Hello,

We sell small appliances under our own brand and have them made under contract. We need a robot vacuum cleaner with a laser turret that maps the rooms, for flats with hard floors, rugs and pets. We plan 60,000 a year. It sits in the middle of the market, so cost matters a good deal, but the top has to look good in a living room.

It must pass under furniture: at most 110 mm high, and 360 mm in length and width. It should weigh no more than 2.5 kg empty. We want two hours on a charge at a mean draw of 19 W, from a 14.8 V battery, and 2.3 kPa of suction at the blower. It should hold at least 400 ml or 0.2 kg of dirt, drive at 0.25 m/s or more, cross rug edges and door strips of 8 mm, and clean along skirting boards.

It will bump into things all its life. Allow for a 100 N knock on the front and the same on the turret. A wheel caught in a cable must not break the drive, and the robot must stop when it is picked up.

It charges on our dock, which is fixed: 19 V, 0.6 A, on two contacts 62 mm apart, 60 mm behind the robot's front edge and 9 mm above the floor. The dock calls the robot with a 38 kHz infrared beacon.

Owners must empty the dirt and clear out hair without tools. The battery must stay shut to anyone without a tool. The laser must be class 1 to IEC 60825-1, and the whole machine must pass IEC 60335-2-2.

The maker is an ordinary contract appliance factory with its own toolroom, presses, moulding, painting, electronics and assembly lines. It has the usual suppliers around it for castings, turned and sheet parts, extrusions, rubber, springs, motors and cells.

Please send us a proposal.

The designer's answer:

Coordinates: x runs aft from the middle, y sideways, z up from the floor.

**1. Turning the brief into loads**

- Full, the robot weighs 2.1 + 0.2 = 2.3 kg, or 22.6 N.
- The energy needed is 19 W × 2 h = 38 Wh. Four 18650 cells in series give 14.8 V × 2.6 Ah = 38.5 Wh.
- The hard cases are a 100 N knock on the bumper, the same on the turret, and a stalled wheel. I limit the wheel motor's current so that a stall gives 0.43 N m.

**2. A round body with the bin at the back**

- A square body of 320 mm reaches corners better, but turning on the spot it sweeps a radius of at least 160 × √2 = 226 mm and wedges between chair legs. The round one sweeps 178 mm. That exceeds its own radius because the axle lies 16 mm behind the middle.
- A bin lifted out from above would need a lid where the turret stands. A drawer at the rear leaves the top closed, and the lidar fits over it with 0.6 mm between its base and the bin's lid.
- The battery goes in front as a counterweight. About the axle it has 0.2 kg × 82 mm, against 0.2 kg × 70 mm for a full load of dirt.
- The roller lies between the wheels. Ahead of them it could be longer, but battery and caster need that room.

**3. Wheels that follow the floor**

- Rigid wheels lose their grip once the belly rides on a rug. Each wheel therefore hangs on an arm 55.8 mm long that drops 30°, or 28 mm.
- The closed gear case is the arm, and it swings about the motor's own axis, so the lead hardly moves.
- Three stages of 13:49 give 53.5:1. The 66 mm wheel at 87 rpm drives at 0.30 m/s.
- The wheel needs 0.1 N m. The 3 W motor gives 4.8 mN m at 6,000 rpm, which is 0.26 N m at the wheel before losses.
- In a stall the last mesh carries 0.43 / 0.0147 = 29 N. On 4.1 mm of acetal tooth, with a form factor of about 0.3, that is 29 / (4.1 × 0.6 × 0.3) = 39 MPa; acetal yields at about 65.
- The wheel is hollow, so its bronze bush sits 3 mm from the tyre's middle and sees little bending.
- A spring of about 13 N, 24 mm above the pivot, presses the wheel down with 13 × 24 / 55.8 = 5.6 N. That is less than the wheel's share of the weight, so the arm rests on its upper stop in normal driving.
- A switch trips near full drop. Lifting the robot stops it, while a rug edge doesn't.

**4. Getting over edges**

- The bumper's lower edge is at 12 mm, the belly at 10 and the contacts at 9.
- The caster's cheeks run forward as 30° skids from z 4 to 13 and lift the nose before the small wheel meets the edge.
- The roller head floats on two pins, and a 32° ramp on its guard lifts it the same way.

**5. Picking dirt up and keeping it**

- The bristle roller sweeps 142 mm. A belt and one gear pair give 7:1. It needs 0.04 N m at 1,300 rpm, which is 5.4 W, from an 8 W motor. It runs in a 10 × 15 × 4 and a 3 × 7 × 3 ball bearing.
- Two side brushes reach 71 mm. Each needs 0.3 W from a 1 W motor through 41.5:1. At 66 mm their tips would end about 5 mm short of a wall that the robot touches.
- The tyres' nearest corners stand 78 mm from the brushes' axes. A fully dropped wheel just meets the tips, but its switch has stopped the brushes by then.
- Air runs from a 52 × 15 mm mouth through the bin, three filter layers and a duct to a bought brushless blower rated at 2.3 kPa, then out at the left flank.
- The bin's left wall slants by 5°. It closes on the foam of the outlet at the end of its travel instead of scraping along it all the way.

**6. A head that turns 36,000 times a charge**

- At 300 rpm for two hours, sliding contacts would wear. Power crosses by a pair of coils and data by light.
- A round elastic belt turns the head at 6.9:1. It needs no tensioner and runs more quietly than gears. The head takes 0.13 W; the motor gives 0.3 W.
- One thin 25 × 37 × 7 bearing carries the head and leaves the middle free for the coils.
- The scan slot lies at z 83 to 88, above everything else on the top. Three pillars carry the cap. Laser and sensor look out 12 mm to either side of the head's middle, so each pillar hides two strips of the view, each about 13° wide.

**7. Taking knocks**

- The bumper moves 4 mm against two spring leaves and trips two switches. Then two lugs meet the chassis: 100 N / (2 × 4 × 3.4 mm²) = 3.7 MPa.
- On the turret each pillar takes 33 N over 16 mm. Held at both ends, that is 33 × 8 = 264 N mm on a 5.5 mm foot, or 17 MPa. If its single screw lets the foot tilt, the upper end carries 33 × 16 = 528 N mm, or 28 MPa. ABS yields at about 40.

**8. Materials and processes at 60,000 a year**

- Moulds pay at this number, so nearly every shaped piece is injection moulded, mostly with 2 mm walls and 0.6° of draft.
- ABS serves for shells and cases, PC-ABS for the gloss top, PC for the window and the bin's lid, and acetal for gears and sliding pieces.
- The four wheel and brush gear cases share one pinion and one cluster gear. At eight a robot, that is 480,000 cluster gears a year from one design.
- Tyres are TPE moulded over the wheels.
- Bumper leaves are stamped from 0.3 mm stainless strip, and contacts from 0.4 mm brass, nickel plated. Axles and the caster stem are cold headed. Gaskets are die cut.
- Bought: motors, blower, ranging module, coils, battery, bearings, belts, switches, sensors, pins and screws.

**9. Leads that can't be swapped harmfully**

- The main board lies over the battery with sockets round its edges. Unlike leads that reach each other's sockets differ in series or pin count.
- The battery has no lead and slides onto blades under the board.
- The top's leads lie in loops, so they are plugged with the top held 100 mm above its seat.

**10. Assembly**

1. Build the wheel, brush, roller and caster modules aside.
2. Fit caster, cliff sensors, contacts and speaker to the chassis.
3. Fit the roller, wheel and brush modules, then duct and blower.
4. Add leaves, switches, sensor boards and main board; plug the leads and set in the finished dust bin.
5. Build turret, lidar and key board into the top shell. Set in the grilles, plug the top's leads, lower the top, and drive 11 screws from below.
6. Snap on the panel with its trim; add key, inlay, bumper and strip.
7. Fit battery, door, roller guard and side brushes.

**11. Service**

- By hand: the bin slides out, the guard unsnaps and the roller tilts out, the side brushes click off, and the caster pulls out.
- With a screwdriver: three screws free the battery door.

**12. Check against the brief**

- Length and width 360 mm: met, 322 mm over the rubbing rib, and about 325 mm long with the brush tufts.
- Height 110 mm: met, 98 mm.
- Mass 2.5 kg: met, 2.1 kg.
- 14.8 V: met.
- Two hours at 19 W: 38.5 / 19 = 2.03 h on paper, with no reserve for ageing, so the pack needs cells of more than 2,600 mAh; to be tested.
- Suction 2.3 kPa: met by the blower's rating; the loss up to the roller is to be tested.
- Dirt 400 ml: met; the space beside the filter alone is about 108 × 85 × 44.5 mm = 410 ml. The 0.2 kg is allowed for above.
- Speed 0.25 m/s: met, 0.30 m/s.
- Edges of 8 mm: belly, contacts and bumper clear them, but skids and ramp must lift what hangs lower, such as the brush hubs at z 3; to be tested. Once the caster has rolled off an edge, the hubs, which reach 22 mm further aft, land on it: they must sit higher or get a sliding underside.
- Skirting boards: the brush tips reach 90 + 71 = 161 mm from the robot's middle, and a wall that it touches stands at 160.7 mm. That leaves only 0.3 mm to spare, so the tufts' length may vary only upward; whether the tufts clean up to the wall, and let the cliff sensors, which they sweep under, see the floor is to be tested.
- Knocks and jammed wheel: the sections worked out above hold; the whole load path is to be tested. The wheel's press fit on its plain 4 mm axle must pass on 0.43 / 0.002 = 215 N, and the gear's fit the same torque; both must be worked out, and the axle knurled if they slip.
- Bumps all its life: not shown; the leaves' fatigue and the switches' rated cycles must be worked out.
- Stop when lifted: provided by the drop switches; to be tested.
- Dock: met. The contacts are 62 mm apart, 60 mm behind the front and at z 9; charging takes 0.53 A × 16.8 V = 8.9 W of 11.4 W; two 38 kHz receivers see the beacon.
- Access without tools, and a closed battery: met.
- Laser class 1: met by the bought module. IEC 60335-2-2: to be tested.
- Looks: a gloss top with a painted trim and no visible screws; yours to judge.
- Cost: not costed; parts and moulds must be priced before release.

Trade-offs:

- Full suction and two hours don't go together. With the blower at 25 W and the roller motor at 8 W, the pack lasts at most 38.5 / 33 = 1.2 h. Whether two hours at lower suction will do is open until you answer.
- One turret pillar stands straight ahead. It leaves a blind strip about 21° to either side of that line (sin 21° = 12 / 33), so the bumper has to cover both.
- The second gear pin sits in a slot of the lid, which forgives moulding scatter. In a stall it leans, by an estimated 0.1 mm, still to be tested.
- At the charger's 0.53 A a full charge takes about five hours.

design.py (build123d, millimetres) builds the pieces and their assembly, and ends with product, the parts list, where each made piece names the folder of its shop programs. Its other words: bodies: what moves as one, the first standing still; joins: how the copies of a body hold; joints: a tree, each at 0 in the pose drawn; after: joints that move first; stops: copies that meet at the end of a range; couples: gears, screws, belts and cables; followers: pushed along until they touch; rolls: how it runs on the floor; springs: their two ends; cables: drawn only; order: each copy with the way it comes from, and how far; show: about six seconds of the product at work; comes_out: pulls right out; along: threaded on before the wire is fixed; bends: pressed aside as the other moves; limbs: a latch, tab or flap that bends as part of its piece; yearly: how many are made in a year; spec: the ratings, loads, sizes and flows of such a product; drives: what moves each axis; tools: tool points with their payload. Part 1 of 4:

FILE: design.py
"""Robot vacuum cleaner with a laser turret, 320 mm, 14.8 V. It drives toward -x; its left side is -y."""
import math
from functools import cache

from build123d import *


# ---- Moulding
WALL = 2
DRAFT, LEAD_IN = 0.6, 1.5
PILOT = {2.2: 1.75, 2.6: 2.1, 2.9: 2.3}  # cored holes for thread-forming screws
CLEAR = {2.2: 2.5, 2.5: 2.8, 2.6: 2.9}
SIDES = (-1, 1)  # left, right
PRESS, PLAY = 0.04, 0.15  # on the holes of steel pins
BOND = 0.12  # play of the moulded seats in which ball bearings are bonded

# ---- Skin
BODY_R = 160
BELLY, FLOOR = 10, 12
SEAM, CREASE, RIM_TOP = 18.5, 70.5, 76
CEILING, DECK = 70, 72
HEM, VAULT, STRIP_TOP = SEAM + 0.3, DECK + 0.3, SEAM - 0.3
DECK_R, RIM_R = 148, 145
SKIRT_TOP_R, SKIRT_IN_R = 159.4, 157.3
BUMPER_END, SHELL_START, BUMPER_TRAVEL = 2, 9, 4
BUMPER_R, BUMPER_TOP_R, BACKING_R = 159.8, 158.6, 155.6
RIB_LOW, RIB_CREST, RIB_HIGH, RIB_END, RIB_R, RIB_SHIFT = 23.5, 31.5, 34, -8, 160.8, -1.5
BAND_LOW, BAND_HIGH, BAND_END, BAND_T = 36.3, 63, -9, 1.5
PANEL_R, PANEL_T, DOME_TOP, DOME_R, REBATE = 139, 2.2, 78.6, 2200, 1
OVAL_FRONT, OVAL_REAR, OVAL_R, TRIM_W, TRIM_PROUD = -73, 60, 57, 7, 0.6
TURRET_X, TURRET_R, TURRET_TOP, SLOT_LOW, SLOT_HIGH = 63, 38, 98, 83, 88
KEY_X, KEY_L, KEY_W = -101, 37, 18
VENT_ANGLE, VENT_HALF, VENT_TOP = 70.4, 28.8, 67
VENT_ROWS, VENT_LOW, VENT_PITCH, VENT_SLOT = 5, 26, 7.5, (19, 4)
BRUSH_X, BRUSH_Y, BRUSH_R, BRUSH_ARMS = -94, 90, 71, 3  # the tufts reach a wall that the rubbing rib touches
BRUSH_TURN = 1.5

# ---- Top fittings
PILLAR_R, PILLAR_D, PILLAR_ANGLES = 33, 6, (60, 180, 300)
HOOKS = ((-118, 50), (-80, 102), (-5, 130), (60, 118), (118, 50))  # x and y of the panel's hooks, on each side
HOOK_SEAT, INLAY_PADS, INLAY_PAD_Y = 67, (-62, -26, 10), 22
TRIM_PEGS = [(x, s * (OVAL_R - TRIM_W / 2)) for x in (-60, -4, 52) for s in SIDES] + [(OVAL_FRONT - OVAL_R + TRIM_W / 2, 0), (OVAL_REAR + OVAL_R - TRIM_W / 2, 0)]
PEG_SLOT_L, PEG_SLOT_W = 3.2, 2.4
KEY_SPAN = KEY_W / 2 + 3.6
KEY_AXIS_Z, KEY_PITCH, KEY_FOOT, KEY_BOARD_Z, KEY_SCREW_Y, KEY_TILT = 74.2, 16, 70, 65.4, 21, 6.7
KEY_SWITCH_H, KEY_GAP, KEY_PLUG_Y = 1.6, 0.2, 13  # the B3U tact switches' height, and the mat's gap over them

# ---- Chassis
NOSE_X, NOSE_R, STEP_R, LEDGE_Z, NOSE_WALL_TOP = 4.5, 150.5, 141.5, 14.5, 34
TOWER_TOP, TOWER_SEAT = 60, 58
TOWERS = [(x, s * y) for x, y in ((-128, 27), (-108, 72), (17, 147.5), (36, 82), (133, 67)) for s in SIDES] + [(78, 112)]
GUIDE_TOWERS = sorted(TOWERS, key=lambda t: math.hypot(*t))[:2]  # the two innermost locate the top shell; the others leave its bosses room
GUIDE_SOCKET_D, TOWER_SOCKET_D, TOWER_HOLE_D = 6.6, 7, 3.4
STRIP_SCREW_R, STRIP_ANGLES, STRIP_END, STRIP_BOSS_TOP = 154.4, (8, 40, 72), -2, 26.5
PEG_X, PEG_Y, PEG_D = -12, 145, 3.4
BATTERY_X, BATTERY_W, BATTERY_L, BATTERY_ROOF, BATTERY_PLUG_Y = -66.5, 37, 70, 49.6, 26
DOOR_SCREWS, DOOR_SEAT = ((-79, -44), (-79, 44), (-40, 0)), 14.4
CASTER_X, CASTER_TRAIL, CASTER_R, CASTER_WELL, CASTER_ROOF, CASTER_SOCKET, CASTER_PIN_D = -113, 7, 10, 41.6, 31, 40, 2.5
STEM_D, STEM_BORE, STEM_CATCH, STEM_WAIST = 5, 5.14, 47, 4.3  # two fingers on the socket click into the stem's groove
CONTACT_X, CONTACT_Y, CONTACT_L, CONTACT_W, CONTACT_T, CONTACT_BEND = -102, 31, 14, 12, 0.4, 0.6
CONTACT_LOW, CONTACT_SEAT, CONTACT_TAG, CONTACT_SCREW, CONTACT_END = 9, 18, 17, 11, 15
CONTACT_EYE = (1.6, 2.5)  # the solder eye's diameter, and its distance from the tag's end
CLIFF_R, CLIFF_ANGLES, CLIFF_SIZE = 130.5, (-55, -20, 20, 55), (8, 18, 12)
EYE_R, EYE_ANGLES, EYE_Z, EYE_SIZE = 143.5, (-55, -29.5, 0, 29.5, 55), 42, (22, 20, 1.2)
BAFFLE = (1.2, 7, 1.4)  # between the dock receivers: from and to, ahead of their board, and thickness
BUMP_R, BUMP_ANGLE, BUMP_Z, SWITCH_SIZE, SWITCH_HOLES = 147.8, 19.5, 36, (12.8, 6.5, 5.8), 6.5
LEAF_X, LEAF_Y, LEAF_Z, LEAF_T, LEAF_W, LEAF_BEND = -141.5, 15, 23.5, 0.3, 7, 1.2
LEAF_FOOT, LEAF_LIFT, LEAF_HOLE_X, LEAF_HOLES, LEAF_HOLE_DS = (14, 9), 2, 5.6, (4, 10.5), (CLEAR[2.6], 2.2)
LEAF_RUNS, LEAF_TURNS, LEAF_KINK, LEAF_PRELOAD = (17, 29.8, 7), (7.9, -50), 2, 10
BOARD_Z, BOARD_T, BOARD_FRONT, BOARD_REAR, BOARD_HALF, BOARD_CORNER = 56, 1.6, -121, -34, 64, 12
BOARD_TOWERS, BOARD_BOSSES = [(-103, s * 52) for s in SIDES], [(-54, s * 29) for s in SIDES]
# the main board's sockets: pins, the edge's outward direction, place along that edge
SOCKETS = {"left wheel": (6, 270, -47), "left brush": (2, 270, -62), "left sensors": (8, 270, -80), "right wheel": (6, 90, -47), "right brush": (2, 90, -62), "right sensors": (8, 90, -80),
           "roller": (3, 0, -39), "blower": (4, 0, -24), "lidar": (5, 0, -7), "speaker and bin": (4, 0, 12), "keys": (4, 0, 42), "front sensor": (6, 180, -2), "dock": (2, 180, 13.5)}
SOCKET_SERIES = dict.fromkeys(SOCKETS, "PH") | {"speaker and bin": "ZH", "keys": "GH"}  # JST; unlike leads that reach each other's sockets differ in series or pin count
PACK_PLUG, PACK_BLADES, BLADE_PITCH, BLADE, PACK_PLUG_Z = (16, 6), 5, 2.5, (0.6, 3, 5), 51  # the pack slides onto a blade connector under the main board
SPEAKER_AT, SPEAKER_D, REED_AT, REED_SIZE = (98, 86), 28, (48, 61.5), (6, 4, 14)  # the reed stands upright

# ---- Gears
MODULE, PRESSURE_ANGLE, SHIFT, BACKLASH = 0.6, 20, 0.3, 0.06
PINION_T, CLUSTER_T, BRUSH_GEAR_T, ROLLER_GEAR_T = 13, 49, 38, 34
STAGE = MODULE * (PINION_T + CLUSTER_T) / 2
LEVELS, GEAR_W, CLUSTER_L, OUTPUT_W = (2.6, 7, 11.4), 3.5, 8.5, 4.3
CASE_H, LID_T, CASE_R, NOSE_LOBE = 16, 1.6, 17.6, 14.7
MOTOR_D, MOTOR_L, MOTOR_HOLES, SHAFT_D = 24.4, 31, 17, 2
SIDE_MOTOR_L, LIDAR_MOTOR_L = 18.5, 12.3

# ---- Wheel modules
WHEEL_R, WHEEL_W, WHEEL_Y, AXLE_X, RIM_D, TREADS = 33, 16, 110, 16, 57, 20
ARM_L, ARM_Y, ARM_DROP = 3 * STAGE, 119, 30
PIVOT_X = AXLE_X - ARM_L
ARM_SCREWS = ((-10.6, 0), (ARM_L + 13.6, 13.6), (ARM_L + 13.6, -13.6))
HOOK_RISE, HOOK_POST, HOOK_PEG, SPRING_Y, SPRING_D, ANCHOR_X = 24, 4.4, 4, 134.6, 6.5, 22
SPRING_WIRE, ANCHOR_D, ANCHOR_Y = 0.8, 2.6, (124.2, 130.6)
SPRING_START = PIVOT_X - (HOOK_PEG + SPRING_WIRE) / 2  # the spring's hooks pass behind the peg and the anchor screw
SPRING_L = ANCHOR_X + (ANCHOR_D + SPRING_WIRE) / 2 - SPRING_START
JOURNAL_D, PIVOT_D = 27.8, 4
HOOD_FRONT, HOOD_REAR, HOOD_IN, HOOD_OUT, HOOD_TOP = -58, 53.5, 98.3, 141, 65
HOOD_SCREWS = ((-63, 99), (44, 93.5), (58.5, 128))
STOP_X = PIVOT_X + HOOK_RISE * math.sin(math.radians(ARM_DROP)) + HOOK_POST / 2
TOWER_SIZE, TOWER_Y = (16.6, 9), 126
DROP_LEVER, DROP_LEVER_L, DROP_SET = 4.6, 12, 1.3  # the free lever's rise and length; how far the switch stands behind the drop stop
DROP_AT = (STOP_X + DROP_SET + SWITCH_SIZE[1] / 2, TOWER_Y, HOOD_TOP - SWITCH_SIZE[0] / 2)
AXLE_D, AXLE_END_D, AXLE_LOW, AXLE_STEP, AXLE_HIGH = 5, 4, -16.5, -8.5, 19

# ---- Side brush drives
SIDE_L, SIDE_ANGLE, SIDE_SEAT = 2 * STAGE + MODULE * (PINION_T + BRUSH_GEAR_T) / 2, 40, 16.5
SIDE_Z = SIDE_SEAT + CASE_H + LID_T
SIDE_SCREWS, SIDE_MOUNTS = ((-10.6, 0), (28, 19.6), (28, -19.6)), ((-18.5, 0), (42, -20.5))
HUB_LOW, HUB_TOP, HUB_D, ARM_REACH, ARM_OFFSET, TUFT_START, TUFT_SIZE, TUFT_SLOPE = 3, 9, 20, 25, 2, 16, (4, 1.4), 4.5

# ---- Roller module
ROLLER_X, ROLLER_Z, ROLLER_R, CORE_D, ROLLER_HALF, ROLLER_ROWS, ROLLER_TWIST = -2, 19, 19, 20, 72, 4, 120
TUNNEL_R, TUNNEL_HALF, MOUTH_X, MOUTH_HALF, MOUTH_LOW, MOUTH_HIGH = 20.5, 81, 27.2, 26, 24, 39
FLOAT_X, FLOAT_Z, FLOAT_DROP, FLOAT_RISE, FLOAT_PIN_D, LUG_Y = 31, 33, 2, 6.1, 3, 60
TAB_X, TAB_Y = -36, 22
FLOAT_PIN_L, SADDLE, SADDLE_TOP, OPENING_REAR = 12, (10.2, 10.6), 39, 25.8
SADDLE_Y = LUG_Y + 4.1 + SADDLE[1] / 2
TAB_Z = FLOOR + (FLOAT_X - TAB_X) * math.sin(math.radians(FLOAT_DROP))
LUG_SLOPE = ((MOUTH_X - 3, FLOOR), (FLOAT_X + 4, FLOAT_Z - 4))
GUARD_LOW, GUARD_HOOKS, GUARD_REACH, GUARD_CATCH = 4.5, 46, 26.3, FLOOR + WALL + 0.4
TONGUE_L, TONGUE_T, TONGUE_H, TONGUE_GAP, TONGUE_TAPER = 4, 1.4, 2, 0.3, 5
GUARD_HEEL, GUARD_TIP, FRONT_CATCH = (ROLLER_X - 16.5, GUARD_LOW), (ROLLER_X - 29.5, FLOOR + 0.5), 20.5  # the ramp in front rises at 32 degrees to above the belly
BELT_PITCH, BELT_W, BELT_SPAN, PULLEY_T, IDLER_T = 2, 4, 25.2, 12, 32
IDLER_ANGLE, BELT_ANGLE, DRIVE_H, DRIVE_R = 75, 128.5, 13.4, 13.2
DRIVE_MOUNTS, MOUNT_DEPTH = ((-16.3, 18), (15.8, 24.5)), 5.2

# ---- Bin and air path
BAY_HALF, BAY_TOP = 56.5, 62.3
BIN_FRONT, BIN_REAR, BIN_HALF, BIN_TOP, LID_Z, LID_TOP, BIN_OUT = 31.1, 144, 56.6, 59, 60, 61.7, 150
HINGE_X, HINGE_Z, HINGE_Y, HINGE_R, KNUCKLE, HINGE_PIN_L, LID_OPEN = 27.5, 58, 34, 3, 20, 26, 120
LATCH_X, LATCH_HALF, LATCH_LOW, LATCH_TRAVEL, LATCH_SHELF = 151.7, 12.5, 40, 3, 31
GRIP_HALF, GRIP_LIP = 32, 2.5
CATCH_Y, CATCH_W, CATCH_Z, CATCH_LIP, CATCH_T, CATCH_BITE, CATCH_SWING = 30, 10, 51, 0.9, 1.3, 0.5, 5.5
FLAP_SIZE, FLAP_HEM, FLAP_OPEN = (58, 25, 0.5), 6, 70  # the flap is glued on by its hem
WEDGE, WEDGE_END = 5, 117  # the bin's left wall slants in ahead of this x, so that it closes on the port gasket only at the end of its way
FILTER_X, FILTER_Y, FILTER_SIZE, FILTER_LAYERS = 86, -46, (68, 45, 12), (6.5, 3, 1)
FILTER_LEDGE, FILTER_SEAL_W, FILTER_SEAL, FILTER_GAP = 4, 5, 3, 2.3  # the bin's ledge; the gasket's width and thickness, and the gap that it fills at the top
PORT_Z, PORT_SIZE, DUCT_REACH, DUCT_TOP, DUCT_SEAT = 25, (40, 13), 33.6, 36, 16
PORT_GAP, PORT_CHAMFER = 3.7, 1  # the gap that the 5 mm port gasket fills
BLOWER_AT, BLOWER_Z, BLOWER_R, IMPELLER_D, BLOWER_EAR_R, BLOWER_EARS = (86, -91), 38, 30, 48, 35, (15, 165, 265)
MAGNET_AT, DUCT_PAD = (REED_AT[0], 50.5), (53, 57)
MAGNET_Z = FLOOR + REED_SIZE[2] / 2 - 1.5  # level with the reed's contacts, its axis along the blades: 4 mT against 2 to pull in
EXHAUST_WALL, EXHAUST_LAP, EXHAUST_FLARE, EXHAUST_MOUTH, EXHAUST_BITE = 1.2, 3, 11, (25.2, 59.2), 0.8

# ---- Lidar
LIDAR_Z, LIDAR_SPAN, LIDAR_BELT_Z, LIDAR_BEARING_Z, TABLE_Z, TABLE_R = 62.3, 48, 67.6, 65.3, 73, 28.5
TABLE_GROOVE_R, PULLEY_GROOVE_R, CORD = 25.5, 3, 1.5
LIDAR_SCREWS, LIDAR_SEAT, LIDAR_WELL = [(a * 24, b * 34.5) for a in SIDES for b in SIDES], 66.5, 64.6
RANGER_Z, RANGER_SCREWS, RANGER_FEET, LENS_Y = 79, ((13, -9), (13, 9)), ((-12, -12), (-12, 12)), 12
LIDAR_HOOD_SCREWS = [(s * 20.5, 0) for s in SIDES]
RING_R, RING_T, RING_TOP, TOOTH_TOP, RING_TEETH, TOOTH_W, INDEX_W = 22.1, 1.2, 69.4, 71.9, 15, 4.6, 2.3  # the narrow tooth marks straight ahead
FORK_SIZE, FORK_SLOT, FORK_LOW = (2.6, 4.5), 2, 69.8

ADD, CUT, KEEP = Mode.ADD, Mode.SUBTRACT, Mode.INTERSECT


def polar(r, angle, about=(0, 0)):
    return about[0] + r * math.cos(math.radians(angle)), about[1] + r * math.sin(math.radians(angle))


IDLER_AT = polar(MODULE * (PINION_T + ROLLER_GEAR_T) / 2, IDLER_ANGLE)
ROLLER_MOTOR_AT = polar(BELT_SPAN, BELT_ANGLE, IDLER_AT)
DRIVE_SCREWS = [polar(DRIVE_R + 1.7, a, about) for a, about in ((190, (0, 0)), (-15, IDLER_AT), (30, ROLLER_MOTOR_AT))]
PILLARS = [polar(PILLAR_R, a) for a in PILLAR_ANGLES]
STRIP_SCREWS = [polar(STRIP_SCREW_R, 180 + s * a) for a in STRIP_ANGLES for s in SIDES]
BLOWER_SCREWS = [polar(BLOWER_EAR_R, a, BLOWER_AT) for a in BLOWER_EARS]
MOTOR_SCREWS = [(0, s * MOTOR_HOLES / 2) for s in SIDES]


# ---- Sketches
def rect(x0, x1, y0, y1, r=0):
    with BuildSketch() as s:
        with Locations(((x0 + x1) / 2, (y0 + y1) / 2)):
            RectangleRounded(abs(x1 - x0), abs(y1 - y0), r) if r else Rectangle(abs(x1 - x0), abs(y1 - y0))
    return s.sketch


def panel(w, h, r=0, at=(0, 0)):
    return rect(at[0] - w / 2, at[0] + w / 2, at[1] - h / 2, at[1] + h / 2, r)


def disc(d, *centres):
    with BuildSketch() as s:
        with Locations(*(centres or [(0, 0)])):
            Circle(d / 2)
    return s.sketch


def outline(*corners):
    """A closed outline; a corner given as (middle, end) is reached by an arc."""
    here, edges = corners[0], []
    for step in (*corners[1:], corners[0]):
        if isinstance(step[0], tuple):
            edges.append(Edge.make_three_point_arc(here, *step))
            here = step[1]
        elif math.dist(here, step) > 1e-6:
            edges.append(Edge.make_line(here, step))
            here = step
    with BuildSketch() as s:
        add(Face(Wire(edges)))
    return s.sketch


def lobes(*circles):
    """The outline of a band drawn round circles (x, y, r), which are listed anticlockwise."""
    ways = [math.degrees(math.atan2(b[1] - a[1], b[0] - a[0]) - math.acos((a[2] - b[2]) / math.dist(a[:2], b[:2]))) for a, b in zip(circles, circles[1:] + circles[:1])]
    corners = []
    for (x, y, r), come, go in zip(circles, ways[-1:] + ways, ways):
        corners += [polar(r, come, (x, y)), (polar(r, come + (go - come) % 360 / 2, (x, y)), polar(r, go, (x, y)))]
    return outline(*corners)


def oval(r):
    return lobes((OVAL_FRONT, 0, r), (OVAL_REAR, 0, r))


def key_outline(grow=0):
    return lobes(*[(s * (KEY_L - KEY_W) / 2, 0, KEY_W / 2 + grow) for s in SIDES])


def toothed(teeth):
    """Involute spur teeth; the first one points along x."""
    shift, alpha = SHIFT if teeth == PINION_T else -SHIFT, math.radians(PRESSURE_ANGLE)
    pitch_r = MODULE * teeth / 2
    base, tip, root = pitch_r * math.cos(alpha), pitch_r + MODULE * (1 + shift), pitch_r - MODULE * (1.25 - shift)
    involute = lambda a: math.tan(a) - a
    half = lambda r: math.degrees((math.pi / 2 + 2 * shift * math.tan(alpha) - BACKLASH / MODULE) / teeth + involute(alpha) - involute(math.acos(min(base / r, 1))))
    middle, corners = (root + tip) / 2, []
    for k in range(teeth):
        at = lambda r, side: polar(r, k * 360 / teeth + side * half(r))
        corners += [at(root, -1), (at(middle, -1), at(tip, -1)), at(tip, 1), (at(middle, 1), at(root, 1))]
    return outline(*corners)


def pulley_r(teeth):
    return teeth * BELT_PITCH / math.tau - 0.254  # GT2 pulley, outside radius


def grooved(teeth):
    r = pulley_r(teeth)
    return disc(2 * r) - disc(1.2, *[polar(r - 0.15, k * 360 / teeth) for k in range(teeth)])


def strip(points, t, bend):
    """The edge of a bent strip whose middle runs through points."""
    with BuildSketch() as s:
        with BuildLine():
            FilletPolyline(*points, radius=bend + t / 2)
        trace(line_width=t)
    return s.sketch


# ---- Features
def prism(sketch, z0, z1, draft=0, on=Plane.XY):
    """Solids from the sketch at z0 to z1, which narrow toward z1 by the draft."""
    solids = []
    for face in [f for s in (sketch if isinstance(sketch, list) else [sketch]) for f in s.faces()]:
        face, rise = face if face.normal_at().Z > 0 else -face, Vector(0, 0, abs(z1 - z0))
        solid = Solid.extrude_taper(face, rise, draft) if draft else Solid.extrude(face, rise)
        solids.append((solid if z1 > z0 else solid.mirror(Plane.XY)).moved(on.location * Pos(0, 0, z0)))
    return solids


def pad(sketch, z0, z1, draft=DRAFT, on=Plane.XY, mode=ADD):
    add(prism(sketch, z0, z1, draft, on), mode=mode)


def pocket(sketch, z0, z1, draft=DRAFT, on=Plane.XY):
    pad(sketch, z0, z1, draft, on, CUT)


def posts(centres, d, z0, z1, draft=DRAFT, on=Plane.XY, mode=ADD):
    """Round bosses of diameter d at z0."""
    h, way = abs(z1 - z0), (0, 0, math.copysign(1, z1 - z0))
    seats = [Plane((*c, z0), x_dir=(1, 0, 0), z_dir=way) for c in centres]
    solids = [Solid.make_cone(d / 2, d / 2 - h * math.tan(math.radians(draft)), h, s) if draft else Solid.make_cylinder(d / 2, h, s) for s in seats]
    add([s.moved(on.location) for s in solids], mode=mode)


def holes(centres, d, z0, z1, draft=0, on=Plane.XY):
    posts(centres, d, z0, z1, draft, on, CUT)


def flare(length):
    return 2 * abs(length) * math.tan(math.radians(DRAFT))


def bores(centres, d, mouth, end):
    """Drafted holes that have narrowed to d at their end."""
    holes(centres, d + flare(end - mouth), mouth, end, DRAFT)


def pilots(centres, screw, mouth, end):
    """Cored holes for thread-forming screws; they have their size where the thread grips."""
    holes(centres, PILOT[screw] + flare(screw), mouth, end, DRAFT)


def seats(centres, d, mouth, end, land=2.8):
    """Press seats: a drafted lead-in, then a straight land that grips."""
    throat = end + math.copysign(land, mouth - end)
    holes(centres, d + 2 * abs(mouth - throat) * math.tan(math.radians(LEAD_IN)), mouth, throat, LEAD_IN)
    holes(centres, d, throat, end)


def spun(*corners, x=0):
    """An outline of (r, z) revolved about the upright at x; its seam lies aft."""
    return Solid.revolve((Plane.XZ * outline(*corners)).face(), 360, Axis.Z).moved(Pos(x, 0, 0))


def spun_aft(*corners):
    """The same for what lies aft: its seam lies ahead."""
    return spun(*corners).rotate(Axis.Z, 180)


def side_view(sketch, half=2 * BODY_R):
    """A sketch of (x, z) drawn through from side to side."""
    return prism(sketch, -half, half, on=Plane.XZ)[0]


def dome_z(r, lift=0):
    return DOME_TOP + lift - DOME_R + math.sqrt(DOME_R**2 - r**2)


def dome(lift, r=PANEL_R + 4):
    """All that lies under the top panel's face, raised by lift."""
    return spun((0, TOWER_TOP), (r, TOWER_TOP), (r, dome_z(r, lift)), ((r / 2, dome_z(r / 2, lift)), (0, dome_z(0, lift))))


def round_nose(angle, r=0, z=0):
    """A place on the chassis' nose, so many degrees to the right of straight ahead; its x points outward."""
    return Pos(NOSE_X, 0, z) * Rot(0, 0, 180 - angle) * Pos(r, 0, 0)


def flat(place, point=(0, 0)):
    return tuple((place * Pos(*point)).position)[:2]


def both(points):
    return [(x, s * y) for x, y in points for s in SIDES]


ORIGIN = [(0, 0)]
ARMS = [Plane((PIVOT_X, s * ARM_Y, WHEEL_R), x_dir=(1, 0, 0), z_dir=(0, s, 0)).location for s in SIDES]
SIDE_DRIVES = [Pos(BRUSH_X, s * BRUSH_Y, SIDE_Z) * Rot(0, 0, 180 - s * SIDE_ANGLE) * Rot(180, 0, 0) * Pos(-SIDE_L, 0, 0) for s in SIDES]
SIDE_BOSSES = both([flat(SIDE_DRIVES[1], p) for p in SIDE_MOUNTS])
BRUSH_POSE = [180 - s * SIDE_ANGLE + BRUSH_TURN * 360 / BRUSH_GEAR_T for s in SIDES]
ROLLER = Pos(ROLLER_X, 0, ROLLER_Z) * Plane.XZ.location  # its z points to the driven, left end
DRIVE = ROLLER * Pos(0, 0, TUNNEL_HALF)
DUCT = Pos(*BLOWER_AT) * Rot(0, 0, -WEDGE)  # its y points at the bin's slanted wall
PORT = DUCT * Pos(0, DUCT_REACH)
VENTS = [Rot(0, 0, s * VENT_ANGLE) for s in SIDES]
BUMP_SWITCHES = [round_nose(s * BUMP_ANGLE, BUMP_R, BUMP_Z + SWITCH_SIZE[2] * (s < 0)) * Rot(0, 0, -90) * Rot(0, 180 * (s < 0), 0) for s in SIDES]
BUMP_SCREWS = [flat(place, (s * SWITCH_HOLES / 2, 0)) for place in BUMP_SWITCHES for s in SIDES]
LEAF_SCREWS, LEAF_PEGS = [both([(LEAF_X + LEAF_HOLE_X, LEAF_Y + y)]) for y in LEAF_HOLES]
CONTACT_SCREWS = both([(CONTACT_X, CONTACT_Y + CONTACT_SCREW)])
KEY_SCREWS = both([(KEY_X, KEY_SCREW_Y)])
TURRET_SCREWS, LIDAR_MOUNTS = [[(TURRET_X + x, y) for x, y in points] for points in (PILLARS, LIDAR_SCREWS)]


# ================================================================ Outer shell
def rim_crown(outer_r):
    """The rounded rim, from the crease up to its inner edge."""
    return ((RIM_R + 8, RIM_TOP - 1.7), (RIM_R + 0.8, RIM_TOP)), (RIM_R, RIM_TOP - 0.6)


def skirt(inset=0):
    """The solid inside the rear wall's outer face."""
    return spun_aft((0, FLOOR), (BODY_R - inset + 0.1, FLOOR), (SKIRT_TOP_R - inset, CREASE), (0, CREASE))


def skirt_notches(reach=BODY_R + 5):
    """The bin's bay and the two vent openings."""
    vent = prism(rect(DECK_R, reach, -VENT_HALF - 0.5, VENT_HALF + 0.5), SEAM - 1, VENT_TOP, DRAFT)[0]
    return prism(rect(DECK_R - 8, reach, -BAY_HALF - 1, BAY_HALF + 1), SEAM - 1, BAY_TOP, DRAFT) + [vent.moved(place) for place in VENTS]


def before_shell():
    """All that lies ahead of the shell's end walls."""
    return side_view(outline((-2 * BODY_R, HEM), (SHELL_START + 0.6, HEM), (SHELL_START, RIM_TOP + 1), (-2 * BODY_R, RIM_TOP + 1)))


@cache
def make_top_shell():
    with BuildPart() as p:
        # rim and skirt of the rear half, closed at the gap by an end wall
        add(spun_aft((RIM_R - 0.4, CEILING), (NOSE_R + 0.3, CEILING), (NOSE_R + 0.9, HEM), (BODY_R, HEM), (SKIRT_TOP_R, CREASE), *rim_crown(SKIRT_TOP_R), (RIM_R - 0.4, DECK)))
        add(before_shell(), mode=CUT)
        posts(ORIGIN, 2 * DECK_R, CEILING, DECK, 0)
        hollow = spun_aft((RIM_R + 1.4, FLOOR), (BODY_R - WALL, FLOOR), (SKIRT_IN_R, CEILING - 1), (RIM_R + 8, VAULT), (RIM_R + 2, VAULT))
        add(hollow & side_view(outline((SHELL_START + 1.8, FLOOR), (BODY_R, FLOOR), (BODY_R, RIM_TOP), (SHELL_START + 2.5, RIM_TOP))), mode=CUT)
        add(skirt_notches(), mode=CUT)
        # screw bosses; ribs that hold the grilles, sensor boards, bin and roller pins down
        posts([t for t in TOWERS if math.hypot(*t) < RIM_R], 6.6, CEILING + 1, TOWER_TOP)
        posts([t for t in TOWERS if math.hypot(*t) > RIM_R], 6.6, VAULT + 0.3, TOWER_TOP)
        pilots(TOWERS, 2.9, TOWER_TOP, CEILING)
        pad([place * rect(153.6, 155.3, -8, 8) for place in VENTS], VAULT + 0.3, VENT_TOP - 4)
        pad([round_nose(a, EYE_R + EYE_SIZE[2] / 2) * panel(6, 1.4, at=(0, v)) for a in EYE_ANGLES for v in (-7, 7)], CEILING + 1, EYE_Z + EYE_SIZE[1] + 0.1)
        pad([panel(104, 1.5, at=(86, s * 42)) for s in SIDES], CEILING + 1, LID_TOP + 0.2)
        pad([panel(2.8, 5, at=c) for c in both([(FLOAT_X, SADDLE_Y - 1)])], CEILING + 1, FLOAT_Z + 1.6)
        pad(round_nose(0, EYE_R + EYE_SIZE[2]) * rect(*BAFFLE[:2], -BAFFLE[2] / 2, BAFFLE[2] / 2), CEILING + 1, EYE_Z + EYE_SIZE[1] / 2 - 1)  # each dock receiver sees only its own side
        # ribs that back the wheel housings over their stops, and keep the drop switches down
        pad([panel(2.2, 14, at=c) for c in both([(DROP_AT[0], TOWER_Y - 3)])], CEILING + 1, HOOD_TOP + 0.1)
        pad([panel(1.4, 150, at=(-29, 0)), *[panel(62, 1.4, at=(-66, s * 76)) for s in SIDES]], CEILING + 1, CEILING - 3)
        # sleeves for the panel's hooks, and pads under the inlay
        pad([panel(12, 5.4, 1, (x, y - math.copysign(1, y))) for x, y in both(HOOKS)], CEILING + 1, HOOK_SEAT)
        pocket([panel(9, 2.4, at=(x, y - math.copysign(1.05, y))) for x, y in both(HOOKS)], DECK, HOOK_SEAT)
        for x in INLAY_PADS:
            posts(both([(x, INLAY_PAD_Y)]), 3.4, DECK - 1, dome_z(math.hypot(x, INLAY_PAD_Y), -REBATE) - 0.1)
        # the key's well, whose floor stops it; its cradles; bosses for its board
        pocket(Pos(KEY_X, 0) * key_outline(0.4), DECK, DECK - 1, 0)
        pad([panel(5.6, 3.4, at=(KEY_X, s * (KEY_W / 2 + 2.2))) for s in SIDES], DECK - 1, KEY_AXIS_Z + 0.8)
        pocket(panel(2.2, KEY_W + 10, at=(KEY_X, 0)), KEY_AXIS_Z - 1.05, RIM_TOP, 0)
        posts(KEY_SCREWS, 5, CEILING, KEY_BOARD_Z + BOARD_T)
        posts(KEY_SCREWS, 5, DECK, DECK + 1.5)
        pilots(KEY_SCREWS, 2.2, KEY_BOARD_Z + BOARD_T, DECK + 2)
        holes([(KEY_X + s * KEY_PITCH / 2, 0) for s in SIDES], 10, CEILING, DECK)
        # the lidar's opening and bosses, the turret's screw holes
        holes([(TURRET_X, 0)], 2 * TABLE_R + 1.6, CEILING, DECK)
        holes(TURRET_SCREWS, CLEAR[2.2], CEILING, DECK)
        posts(LIDAR_MOUNTS, 5.6, CEILING, LIDAR_SEAT)
        posts(LIDAR_MOUNTS, 5.6, DECK, DECK + 1.5)
        pilots(LIDAR_MOUNTS, 2.6, LIDAR_SEAT, DECK + 2)
    return p.part


@cache
def make_top_panel():
    with BuildPart() as p:
        add(dome(0))
        add(dome(-PANEL_T), mode=CUT)
        pad(disc(2 * PANEL_R), DECK, DOME_TOP + 1, 2, mode=KEEP)
        # rebate for trim and inlay; the ledge carries both
        add(prism(oval(OVAL_R + 0.1), DECK, DOME_TOP + 1)[0] - dome(-REBATE), mode=CUT)
        pocket([oval(OVAL_R - 13), Pos(KEY_X, 0) * key_outline(1)], DECK, DOME_TOP + 1, 0)
        # slots for the trim's pegs point to the oval's middle, so that the two mouldings may shrink differently
        slot = lobes(*[(s * (PEG_SLOT_L - PEG_SLOT_W) / 2, 0, PEG_SLOT_W / 2) for s in SIDES])
        pocket([Pos(x, y) * Rot(0, 0, math.degrees(math.atan2(y, x - (OVAL_FRONT + OVAL_REAR) / 2))) * slot for x, y in TRIM_PEGS], DECK, DOME_TOP + 1, 0)
        # snap hooks
        for x, y in both(HOOKS):
            s, root = math.copysign(1, y), dome_z(math.hypot(x, y), -1.2)
            hook = outline(*[(y + s * u, z) for u, z in ((-1.4, root), (0.6, root), (0.6, DECK), (0, DECK), (0, HOOK_SEAT - 0.05), (0.6, HOOK_SEAT - 0.05), (0.6, HOOK_SEAT - 0.4), (-0.4, HOOK_SEAT - 1.8), (-1.2, HOOK_SEAT - 1.8))])
            add(prism(hook, x - 4, x + 4, on=Plane.YZ)[0] & prism(panel(8, 6, at=(x, y)), root, TOWER_TOP, DRAFT)[0])
    return p.part


@cache
def make_oval_trim():
    with BuildPart() as p:
        pad(oval(OVAL_R) - oval(OVAL_R - TRIM_W), DECK, DOME_TOP + 2, 0)
        add(dome(TRIM_PROUD), mode=KEEP)
        add(dome(-REBATE), mode=CUT)
        for peg in TRIM_PEGS:
            posts([peg], 2.25, dome_z(math.hypot(*peg)), dome_z(math.hypot(*peg), -PANEL_T - 0.5), 0)
    return p.part


@cache
def make_inlay():
    with BuildPart() as p:
        pad(oval(OVAL_R - TRIM_W - 0.1), DECK, DOME_TOP + 2, 0)
        add(dome(TRIM_PROUD - 0.1), mode=KEEP)
        add(dome(-REBATE), mode=CUT)
        pocket([disc(2 * TURRET_R + 0.6, (TURRET_X, 0)), Pos(KEY_X, 0) * key_outline(0.4)], DECK, DOME_TOP + 2, 0)
    return p.part


@cache
def make_key():
    """One rocker for the home and power keys."""
    hem = KEY_AXIS_Z - 1.05
    with BuildPart() as p:
        pad(Pos(KEY_X, 0) * key_outline(), hem, DOME_TOP + 2, 1)
        add(dome(TRIM_PROUD + 0.4), mode=KEEP)
        add(prism(Pos(KEY_X, 0) * key_outline(-1.3), hem, DOME_TOP, 1)[0] & dome(-0.6), mode=CUT)
        # plungers and trunnions
        posts([(KEY_X + s * KEY_PITCH / 2, 0) for s in SIDES], 2.6, RIM_TOP + 0.6, KEY_FOOT)
        for s in SIDES:
            posts([(KEY_X, KEY_AXIS_Z)], 2, s * (KEY_W / 2 - 1), s * KEY_SPAN, 0, Plane.XZ)
    return p.part


@cache
def make_key_mat():
    domes, top = [(s * KEY_PITCH / 2, 0) for s in SIDES], KEY_FOOT - KEY_BOARD_Z - BOARD_T
    with BuildPart() as p:
        pad(panel(30, 14, 3), 0, 1, 0)
        posts(domes, 9.4, 1, top, 25)
        holes(domes, 8.6, 0, KEY_SWITCH_H + KEY_GAP, 25)
    return p.part


def scan_slots():
    """The scan slot leaves three pillars."""
    return prism(disc(2 * TURRET_R + 4) - [Rot(0, 0, a) * rect(0, BODY_R, -2.8, 2.8) for a in PILLAR_ANGLES], SLOT_LOW, SLOT_HIGH, 2)


@cache
def make_turret_cap():
    with BuildPart() as p:
        posts(ORIGIN, 2 * TURRET_R, SLOT_LOW, TURRET_TOP)
        fillet(p.edges().sort_by(Axis.Z)[-1], 0.8)
        holes(ORIGIN, 2 * (TURRET_R - WALL), SLOT_LOW, TURRET_TOP - WALL, DRAFT)
        add(scan_slots(), mode=CUT)
        pad([Rot(0, 0, a) * rect(PILLAR_R, TURRET_R - 1, -1.8, 1.8) for a in PILLAR_ANGLES], TURRET_TOP - 1, SLOT_LOW)
        posts(PILLARS, PILLAR_D, TURRET_TOP - 1, DECK)
        pilots(PILLARS, 2.2, DECK, DECK + 12)
    return p.part


@cache
def make_turret_collar():
    with BuildPart() as p:
        posts(ORIGIN, 2 * TURRET_R + 0.2, DECK, SLOT_LOW)
        holes(ORIGIN, 2 * PILLAR_R + PILLAR_D + 0.3, DECK, SLOT_LOW, DRAFT)
    return p.part


def grille_hollow():
    return prism(rect(3 - VENT_HALF, VENT_HALF - 3, VENT_LOW - 3.5, VENT_TOP - 5, 2), DECK_R, BODY_R, DRAFT, Plane.YZ)[0] & skirt(2.2)


@cache
def make_vent_grille():
    """Built straight aft; it is turned to each flank."""
    with BuildPart() as p:
        add(skirt())
        pad(rect(DECK_R, BODY_R + 5, -VENT_HALF - 0.35, VENT_HALF + 0.35), SEAM, VENT_TOP - 0.2, mode=KEEP)
        # the border lies behind the shell's wall
        add(skirt(2.3) & prism(rect(DECK_R, BODY_R, -VENT_HALF - 2.4, VENT_HALF + 2.4), SEAM, VENT_TOP - 0.2)[0])
        pad(rect(-2 * VENT_HALF, 2 * VENT_HALF, SEAM, VENT_TOP - 0.2), BACKING_R - 4, BODY_R + 1, on=Plane.YZ, mode=KEEP)
        holes(ORIGIN, 2 * BACKING_R, FLOOR, DECK)
        add(grille_hollow(), mode=CUT)
        slots = [panel(*VENT_SLOT, 0.6, (s * (VENT_SLOT[0] / 2 + 1.7), VENT_LOW + k * VENT_PITCH)) for s in SIDES for k in range(VENT_ROWS)]
        pocket(slots, BODY_R + 0.5, DECK_R, on=Plane.YZ)
    return p.part


def bumper_face(inset=0):
    return spun((0, SEAM), (BUMPER_R - 0.2 - inset, SEAM), (BUMPER_R - inset, RIB_CREST), (BUMPER_TOP_R - inset, CREASE), (0, CREASE))


def band_outline(inset=0):
    """The window band from the side."""
    x, low, high, r = BAND_END - inset, BAND_LOW + inset, BAND_HIGH - inset, 6 - inset
    return outline((-2 * BODY_R, low), (x - 1, low), (x, low + 1), (x, high - r), (polar(r, 45, (x - r, high - r)), (x - r, high)), (-2 * BODY_R, high))


def band_recess():
    """The band's seat, and the openings behind it through which the wall sensors look."""
    eyes = [panel(26 * math.cos(math.radians(a)), 15, 1, (flat(round_nose(a, BODY_R))[1], EYE_Z + 10)) for a in EYE_ANGLES]
    behind = spun((0, FLOOR), (BACKING_R - 0.5, FLOOR), (BACKING_R - 0.5, DECK), (0, DECK))
    return [side_view(band_outline()) - bumper_face(BAND_T), *[eye - behind for eye in prism(eyes, -BODY_R - 5, BAND_END, on=Plane.YZ)]]


def bumper_room():
    return spun((0, FLOOR), (BUMPER_R - 1.6, FLOOR), (BUMPER_R - 1.9, RIB_HIGH - 1), (BACKING_R + 0.5, RIB_HIGH + 0.5), (BACKING_R, CEILING - 0.5), (RIM_R + 7.4, VAULT), (RIM_R, VAULT), (RIM_R, RIM_TOP + 1), (0, RIM_TOP + 1))


@cache
def make_bumper():
    with BuildPart() as p:
        add(bumper_face())
        add(spun((0, CREASE), (BUMPER_TOP_R, CREASE), *rim_crown(BUMPER_TOP_R), (0, RIM_TOP - 0.6)))
        # rubbing rib, fullest at the front
        rib = spun((0, RIB_LOW), (RIB_R - 2.7, RIB_LOW), (RIB_R, RIB_CREST - 0.8), (RIB_R, RIB_CREST), ((RIB_R - 0.7, RIB_HIGH - 1.1), (RIB_R - 2.8, RIB_HIGH)), (0, RIB_HIGH), x=RIB_SHIFT)
        add(rib & side_view(rect(-2 * BODY_R, RIB_END, 0, DECK)))
        add(bumper_room(), mode=CUT)
        add(side_view(outline((BUMPER_END - 0.3, FLOOR), (2 * BODY_R, FLOOR), (2 * BODY_R, DOME_TOP), (BUMPER_END - 0.5, DOME_TOP), (BUMPER_END, RIB_CREST))), mode=CUT)
        add(band_recess(), mode=CUT)
        # bosses for the strip
        posts(STRIP_SCREWS, 5, STRIP_BOSS_TOP, SEAM)
        pad([Rot(0, 0, 180 + s * a) * rect(STRIP_SCREW_R, BUMPER_R - 1, -0.7, 0.7) for a in STRIP_ANGLES for s in SIDES], STRIP_BOSS_TOP, SEAM)
        pilots(STRIP_SCREWS, 2.2, SEAM, SEAM + 6.5)
    return p.part


@cache
def make_window_band():
    with BuildPart() as p:
        add(bumper_face())
        add(bumper_face(BAND_T), mode=CUT)
        add(side_view(band_outline(0.2)), mode=KEEP)
    return p.part


STRIP_FLANGE = LEDGE_Z - 0.3
STRIP_INSIDE = ((0, STRIP_FLANGE), (BUMPER_R - 3, STRIP_FLANGE), (BUMPER_R - 2, STRIP_TOP))


@cache
def make_bumper_strip():
    with BuildPart() as p:
        add(spun((0, FLOOR), (BUMPER_R - 1.8, FLOOR), (BUMPER_R - 0.25, STRIP_TOP - 1.3), (BUMPER_R - 0.2, STRIP_TOP), *STRIP_INSIDE[::-1]))
        # the flange hooks under the chassis; two tongues carry the guide pegs
        pocket(disc(2 * (NOSE_R - 3), (NOSE_X, 0)) - [panel(9, 12, 2, (PEG_X, s * (PEG_Y + 3.5))) for s in SIDES], FLOOR, SEAM, 0)
        add(side_view(outline((STRIP_END - 1, FLOOR), (2 * BODY_R, FLOOR), (2 * BODY_R, SEAM), (STRIP_END, SEAM))), mode=CUT)
        posts(both([(PEG_X, PEG_Y)]), PEG_D, STRIP_FLANGE, SEAM - 1.3, 0)
        posts(STRIP_SCREWS, 7, FLOOR + 1, SEAM)
        # lugs behind the two front screws meet the chassis' nose at full travel, and take a head-on knock
        lugs = [rect(x, x + 8, y - 2, y + 2) - disc(2 * NOSE_R, (NOSE_X - BUMPER_TRAVEL, 0)) for x, y in STRIP_SCREWS[:2]]
        pad(lugs, STRIP_FLANGE, STRIP_TOP - 0.3, 0)
        holes(STRIP_SCREWS, 4.7, FLOOR, SEAM - 2, DRAFT)
        holes(STRIP_SCREWS, CLEAR[2.2], SEAM - 2, SEAM)
    return p.part


def tuft_place(side):
    """The root of a side brush's first tuft: x runs along it, and its tip just meets the floor."""
    rise = (BRUSH_R - TUFT_START) * math.tan(math.radians(TUFT_SLOPE)) + TUFT_SIZE[1] / 2 + 0.05
    return Pos(TUFT_START, -side * ARM_OFFSET, rise) * Rot(0, TUFT_SLOPE, 0)


def tuft_places(side):
    return [Rot(0, 0, k * 360 / BRUSH_ARMS) * tuft_place(side) for k in range(BRUSH_ARMS)]


@cache
def make_tuft():
    with BuildPart() as p:
        pad(panel(*TUFT_SIZE), 0, BRUSH_R - TUFT_START, 0, Plane.YZ)
    return p.part


@cache
def make_side_brush(side):
    with BuildPart() as p:
        posts(ORIGIN, HUB_D, HUB_LOW, HUB_TOP, 5)
        arm = prism(panel(TUFT_SIZE[0] + 2, 3, 0.6), HUB_D / 2 - 3 - TUFT_START, ARM_REACH - TUFT_START, on=Plane.YZ)[0]
        add([arm.moved(place) for place in tuft_places(side)])
        add([make_tuft().moved(place) for place in tuft_places(side)], mode=CUT)
        # socket for the drive's split end
        holes(ORIGIN, 12, HUB_LOW, HUB_LOW + 2.4, 2)
        pocket(panel(5, 3.8), HUB_LOW, HUB_TOP, 0)
    return p.part


# ================================================================ Chassis and its fittings
def wheel_lane(side, grow=0):
    """The floor opening under a wheel and under its arm."""
    y = lambda a, b: sorted((side * (a - grow), side * (b + grow)))
    return rect(-26.5 - grow, HOOD_REAR - WALL + grow, *y(HOOD_IN + WALL, HOOD_OUT - WALL), 1.5 + grow) + rect(-46 - grow, grow, *y(ARM_Y - 1, HOOD_OUT - WALL), 1.5 + grow)


def roller_opening():
    return rect(-32, OPENING_REAR, -TUNNEL_HALF - 1.5, TUNNEL_HALF + 5, 2) + rect(-28, 22, -HOOD_IN + 0.1, 0) + rect(0, MOUTH_X + 1.4, -MOUTH_HALF - 10, MOUTH_HALF + 10)


def saddle_slots():
    """The seats of the float pins, open above and inboard, with a lead-in."""
    slots = [rect(FLOAT_X - FLOAT_PIN_D / 2 - 0.15, FLOAT_X + FLOAT_PIN_D / 2 + 0.15, s * (LUG_Y + 2), s * (LUG_Y + FLOAT_PIN_L + 0.5)) for s in SIDES]
    mouths = [rect(FLOAT_X - FLOAT_PIN_D / 2 - 1.1, FLOAT_X + FLOAT_PIN_D / 2 + 1.1, s * (LUG_Y + 2), s * (LUG_Y + FLOAT_PIN_L + 1.4)) for s in SIDES]
    return prism(slots, SADDLE_TOP, FLOAT_Z - 1.55, DRAFT) + prism(mouths, SADDLE_TOP, SADDLE_TOP - 2, 30)


def wedge_y(x):
    """The bin's slanted wall, at its top edge."""
    return (WEDGE_END - x) * math.tan(math.radians(WEDGE)) - BIN_HALF


FINGER_FACE = ((STEM_BORE / 2, CASTER_SOCKET), (STEM_D / 2 + 0.01, STEM_CATCH - 1.2), (STEM_WAIST / 2, STEM_CATCH - 0.3))


def stem_fingers():
    """Two fingers on the caster's socket; their barbs are ramped both ways, so that the caster pulls out by hand."""
    bore = STEM_D / 2 + 0.1
    tube = spun(*FINGER_FACE, (STEM_WAIST / 2, STEM_CATCH + 0.3), (bore - 0.1, STEM_CATCH + 1), (bore + 1.1, STEM_CATCH + 1), (bore + 1.45, CASTER_SOCKET), x=CASTER_X)
    return tube & prism(panel(3.6, 12, at=(CASTER_X, 0)), CASTER_SOCKET, STEM_CATCH + 2, DRAFT)[0]


def door_outline(grow=0):
    return panel(BATTERY_W + 5 + 2 * grow, BATTERY_L + 5 + 2 * grow, 3 + grow, (BATTERY_X, 0)) + disc(8.4 + 2 * grow, *DOOR_SCREWS) + [panel(8.4 + 2 * grow, 8, at=(x, y - math.copysign(4, y))) for x, y in DOOR_SCREWS[:2]] + panel(8, 8.4 + 2 * grow, at=(DOOR_SCREWS[2][0] - 4, 0))

@cache
def make_chassis():
    aft = side_view(outline((SHELL_START + 0.2, 0), (2 * BODY_R, 0), (2 * BODY_R, SEAM + 1), (SHELL_START, SEAM + 1)))
    ahead = side_view(outline((-2 * BODY_R, 0), (SHELL_START + WALL, 0), (SHELL_START + WALL, LEDGE_Z), (SHELL_START + WALL - 0.3, DECK), (-2 * BODY_R, DECK)))
    cliffs = [round_nose(a, CLIFF_R) for a in CLIFF_ANGLES]
    battery = lambda grow, r: panel(BATTERY_W + 2 * grow, BATTERY_L + 2 * grow, r, (BATTERY_X, 0))
    with BuildPart() as p:
        # rear pan with its tapered band
        add(spun_aft((0, BELLY), (BODY_R - 10, BELLY), (BODY_R - 2.4, FLOOR + 0.5), (BODY_R - 0.1, SEAM), (0, SEAM)) & aft)
        add(spun_aft((0, FLOOR), (BODY_R - 10.3, FLOOR), (BODY_R - 4, FLOOR + 2.2), (BODY_R - 2.3, SEAM), (0, SEAM)) & aft.moved(Pos(WALL - 0.2, 0, 0)), mode=CUT)
        pocket(rect(0, SHELL_START + 2 * WALL, -HOOD_OUT + 1, HOOD_OUT - 1), FLOOR, SEAM, 0)
        # front pan, with the ledge for the bumper strip and the inner wall
        wall = ((NOSE_R - 0.1, BELLY), (NOSE_R, SEAM), (NOSE_R - 0.2, NOSE_WALL_TOP), (NOSE_R - 1.9, NOSE_WALL_TOP), (NOSE_R - 2.1, LEDGE_Z + WALL))
        add(spun((0, BELLY), *wall, (STEP_R - 1, LEDGE_Z + WALL), (STEP_R - 4.5, FLOOR), (0, FLOOR), x=NOSE_X) & ahead)
        pocket([rect(HOOD_FRONT - 8, SHELL_START + 5, s * (HOOD_OUT - 20), s * BODY_R) for s in SIDES], NOSE_WALL_TOP + 1, SEAM)
        pocket([rect(-BODY_R, LEAF_X + 9, s * (LEAF_Y - 1), s * (LEAF_Y + 29)) for s in SIDES], NOSE_WALL_TOP + 1, LEAF_Z - 0.3)
        # coamings round the wheels; saddles under the arms' sleeves
        for s in SIDES:
            pad(wheel_lane(s, WALL), FLOOR - 1, SEAM)
        pad([rect(PIVOT_X - 12, -27, s * HOOD_IN, s * (HOOD_IN + WALL)) for s in SIDES], FLOOR - 1, SEAM)
        pocket([rect(PIVOT_X - 5, PIVOT_X + 5, s * (ARM_Y - 5), s * ARM_Y) for s in SIDES], SEAM, SEAM - 0.6, 0)
        pad([panel(10, WALL - 0.2, at=(PIVOT_X, s * (HOOD_IN + 1))) for s in SIDES], SEAM - 1, WHEEL_R - JOURNAL_D / 2 - 0.1)
        posts(both(HOOD_SCREWS), 5.6, FLOOR - 1, SEAM)
        # battery bay, caster well, seats of the side brush drives
        pad(door_outline(WALL), FLOOR - 1, FLOOR + WALL)
        pad(battery(2.9, 4), FLOOR - 1, BATTERY_ROOF + WALL)
        posts(DOOR_SCREWS, 11.6, FLOOR - 1, DOOR_SEAT + WALL)
        posts(DOOR_SCREWS, 5.4, DOOR_SEAT, DOOR_SEAT + 9)
        posts([(CASTER_X, 0)], CASTER_WELL + 2 * WALL, FLOOR - 1, CASTER_ROOF + WALL)
        posts([(CASTER_X, 0)], 9, CASTER_ROOF, CASTER_SOCKET)
        add(stem_fingers())
        posts(both([(BRUSH_X, BRUSH_Y)]), 14.4, FLOOR - 1, SIDE_SEAT)
        posts(SIDE_BOSSES, 5.6, FLOOR - 1, SIDE_Z - WALL)
        # towers for the top shell and the main board; cups for the duct's screws
        posts(TOWERS, 10.6, FLOOR - 0.5, TOWER_TOP + 1)
        posts(BOARD_TOWERS, 8, FLOOR - 1, BOARD_Z - 7)
        posts(BOARD_TOWERS + BOARD_BOSSES, 5.4, BATTERY_ROOF - 1, BOARD_Z)
        posts(BLOWER_SCREWS, 9.2, FLOOR - 0.5, DUCT_SEAT)
        # walls of the bin's bay: the left one is open to the duct, and slants like the bin ahead of it
        port_x, front = flat(PORT)[0], MOUTH_X + 0.7
        guide = [(x, wedge_y(x) - 0.1) for x in (front, port_x - PORT_SIZE[0] / 2 - 11)]
        pad([rect(front, BIN_REAR + 1, BAY_HALF, BAY_HALF + 2.5), rect(WEDGE_END + 1, BIN_REAR + 1, -BAY_HALF, -BAY_HALF - 2.5)], FLOOR, LID_Z)
        pad(outline(*guide[::-1], *[(x, y - 2.5) for x, y in guide]), FLOOR, LID_Z - 8)
        pad([panel(4, 2, 0.6, (FILTER_X + s * 26, BAY_HALF + 0.7)) for s in SIDES], FLOOR, LID_Z - 8)  # these keep the bin against the port gasket
        # saddles carry the roller module by its pins, and guide its lugs
        pad([panel(*SADDLE, 1, c) for c in both([(FLOAT_X, SADDLE_Y)])], FLOOR, SADDLE_TOP)
        add(saddle_slots(), mode=CUT)
        pocket(rect(BIN_REAR + 1.2, BODY_R + 1, -BAY_HALF - 0.4, BAY_HALF + 0.4) + rect(BIN_REAR - 20, BODY_R, -BAY_HALF, BAY_HALF), SEAM + 1, FLOOR)
        add(prism(rect(BIN_REAR - 9, BODY_R + 1, -BAY_HALF, BAY_HALF) - disc(2 * BODY_R - 15), BELLY, FLOOR), mode=CUT)
        pad([place * rect(153.6, 155.4, -8, 8) for place in VENTS], FLOOR + 1, SEAM + 3.5)
        # seats of sensors, switches, leaves, contacts and speaker
        pad([place * panel(CLIFF_SIZE[0] + 3.4, CLIFF_SIZE[1] + 3.4, 1.5) for place in cliffs], FLOOR - 1, FLOOR + 7)
        pad([round_nose(a, EYE_R) * rect(-2, 5, s * 9.3, s * 13.4) for a in EYE_ANGLES for s in SIDES], LEDGE_Z + 1, EYE_Z + 10)
        pocket([round_nose(a, EYE_R + EYE_SIZE[2] / 2) * panel(EYE_SIZE[2] + 0.3, EYE_SIZE[0] + 0.3) for a in EYE_ANGLES], EYE_Z + 10, EYE_Z)
        posts(BUMP_SCREWS, 4.8, LEDGE_Z + 1, BUMP_Z)
        posts(LEAF_SCREWS, 5.4, FLOOR - 1, LEAF_Z)
        posts(LEAF_PEGS, 3.8, FLOOR - 1, LEAF_Z)
        posts(LEAF_PEGS, 2, LEAF_Z, LEAF_Z + 2, 3)
        posts(CONTACT_SCREWS, 5.4, FLOOR - 1, CONTACT_SEAT)
        posts([SPEAKER_AT], SPEAKER_D + 3.2, FLOOR - 1, FLOOR + 4)
        pad(panel(REED_SIZE[0] + 3.4, REED_SIZE[1] + 3.4, 1, REED_AT), FLOOR - 1, FLOOR + 6)
        # ribs
        pad([rect(60, 128, 70, 71.3), rect(60, 100, 104, 105.3), *[rect(-36, -34.7, s * 48, s * 96) for s in SIDES], *[rect(-112, -86, s * 59.5, s * 60.8) for s in SIDES]], FLOOR - 1, FLOOR + 3.5)

        # hollows and openings from below
        add(spun((STEP_R - 4.2, BELLY - 1), (BODY_R, BELLY - 1), (BODY_R, LEDGE_Z), (STEP_R, LEDGE_Z), x=NOSE_X) - aft, mode=CUT)
        for s in SIDES:
            pocket(wheel_lane(s), BELLY, SEAM)
        pocket(roller_opening(), BELLY, FLOOR + WALL, 0)
        pocket(door_outline(0.2), BELLY, FLOOR, 0)
        pocket(battery(0.8, 2), FLOOR, BATTERY_ROOF)
        holes(DOOR_SCREWS, 8.6, BELLY, DOOR_SEAT, DRAFT)
        holes([(CASTER_X, 0)], CASTER_WELL, BELLY, CASTER_ROOF, DRAFT)
        holes(TOWERS, 7, BELLY, TOWER_SEAT, DRAFT)
        holes(BOARD_TOWERS, 4.6, BELLY, BOARD_Z - 9, DRAFT)
        holes(BLOWER_SCREWS, 5.6, BELLY, DUCT_SEAT - WALL, DRAFT)
        pocket([panel(SADDLE[0] - 2 * WALL, SADDLE[1] - 2 * WALL, at=c) for c in both([(FLOAT_X, SADDLE_Y)])], BELLY, FLOAT_Z - 1.55 - WALL)
        # windows, seats and screw holes
        pocket([place * panel(*CLIFF_SIZE[:2]) for place in cliffs], FLOOR + 7, FLOOR, 0.5)
        pocket([place * panel(CLIFF_SIZE[0] - 2, CLIFF_SIZE[1] - 3) for place in cliffs], BELLY, FLOOR, 0)
        pocket([panel(CONTACT_L + 0.4, CONTACT_W + 0.4, at=c) for c in both([(CONTACT_X, CONTACT_Y)])], BELLY, FLOOR, 0)
        pocket([lobes((x, y, PEG_D / 2 + 0.15), (x + BUMPER_TRAVEL - 0.3, y, PEG_D / 2 + 0.15)) for x, y in both([(PEG_X + 0.15, PEG_Y)])], LEDGE_Z, SEAM, 0)
        pocket(panel(PACK_PLUG[0] + 2, PACK_PLUG[1] + 2, 1, (BATTERY_X, BATTERY_PLUG_Y)), BATTERY_ROOF, BATTERY_ROOF + WALL, 0)
        pocket(panel(REED_SIZE[0] + 0.25, REED_SIZE[1] + 0.25, at=REED_AT), FLOOR + 6, FLOOR)
        holes([SPEAKER_AT], SPEAKER_D + 0.2, FLOOR + 4, FLOOR, 0.5)
        holes([SPEAKER_AT] + [polar(7, k * 60, SPEAKER_AT) for k in range(6)], 2.5, BELLY, FLOOR)
        bores([(CASTER_X, 0)], STEM_BORE, CASTER_ROOF, CASTER_SOCKET)
        holes(both([(BRUSH_X, BRUSH_Y)]), 10.4, BELLY, SIDE_SEAT, DRAFT)
        holes(GUIDE_TOWERS, GUIDE_SOCKET_D, TOWER_TOP, TOWER_TOP + 1)
        holes([t for t in TOWERS if t not in GUIDE_TOWERS], TOWER_SOCKET_D, TOWER_TOP, TOWER_TOP + 1)
        holes(TOWERS, TOWER_HOLE_D, TOWER_SEAT, TOWER_TOP)
        holes(BLOWER_SCREWS, CLEAR[2.6], DUCT_SEAT - WALL, DUCT_SEAT)
        pilots(DOOR_SCREWS, 2.6, DOOR_SEAT, DOOR_SEAT + 7.5)
        pilots(both(HOOD_SCREWS), 2.6, SEAM, FLOOR - 0.4)
        pilots(SIDE_BOSSES, 2.6, SIDE_Z - WALL, FLOOR + 2)
        pilots(BOARD_TOWERS + BOARD_BOSSES, 2.6, BOARD_Z, BOARD_Z - 5.5)
        pilots(BUMP_SCREWS, 2.2, BUMP_Z, BUMP_Z - 14)
        pilots(LEAF_SCREWS, 2.6, LEAF_Z, LEDGE_Z + 1.2)
        pilots(CONTACT_SCREWS, 2.6, CONTACT_SEAT, FLOOR - 0.7)
    return p.part


@cache
def make_battery_door():
    with BuildPart() as p:
        pad(door_outline(), BELLY, FLOOR, 0)
        posts(DOOR_SCREWS, 8.2, FLOOR, DOOR_SEAT, 2)
        holes(DOOR_SCREWS, 5.4, BELLY, DOOR_SEAT - 1.8, DRAFT)
        holes(DOOR_SCREWS, CLEAR[2.6], BELLY, DOOR_SEAT)
    return p.part


def contact_line():
    """The middle of the contact's strip, as (y, z): solder tag, pad, leg, flange."""
    half, low, seat = (CONTACT_W - CONTACT_T) / 2, CONTACT_LOW + CONTACT_T / 2, CONTACT_SEAT + CONTACT_T / 2
    return (-half, CONTACT_TAG), (-half, low), (half, low), (half, seat), (CONTACT_END, seat)
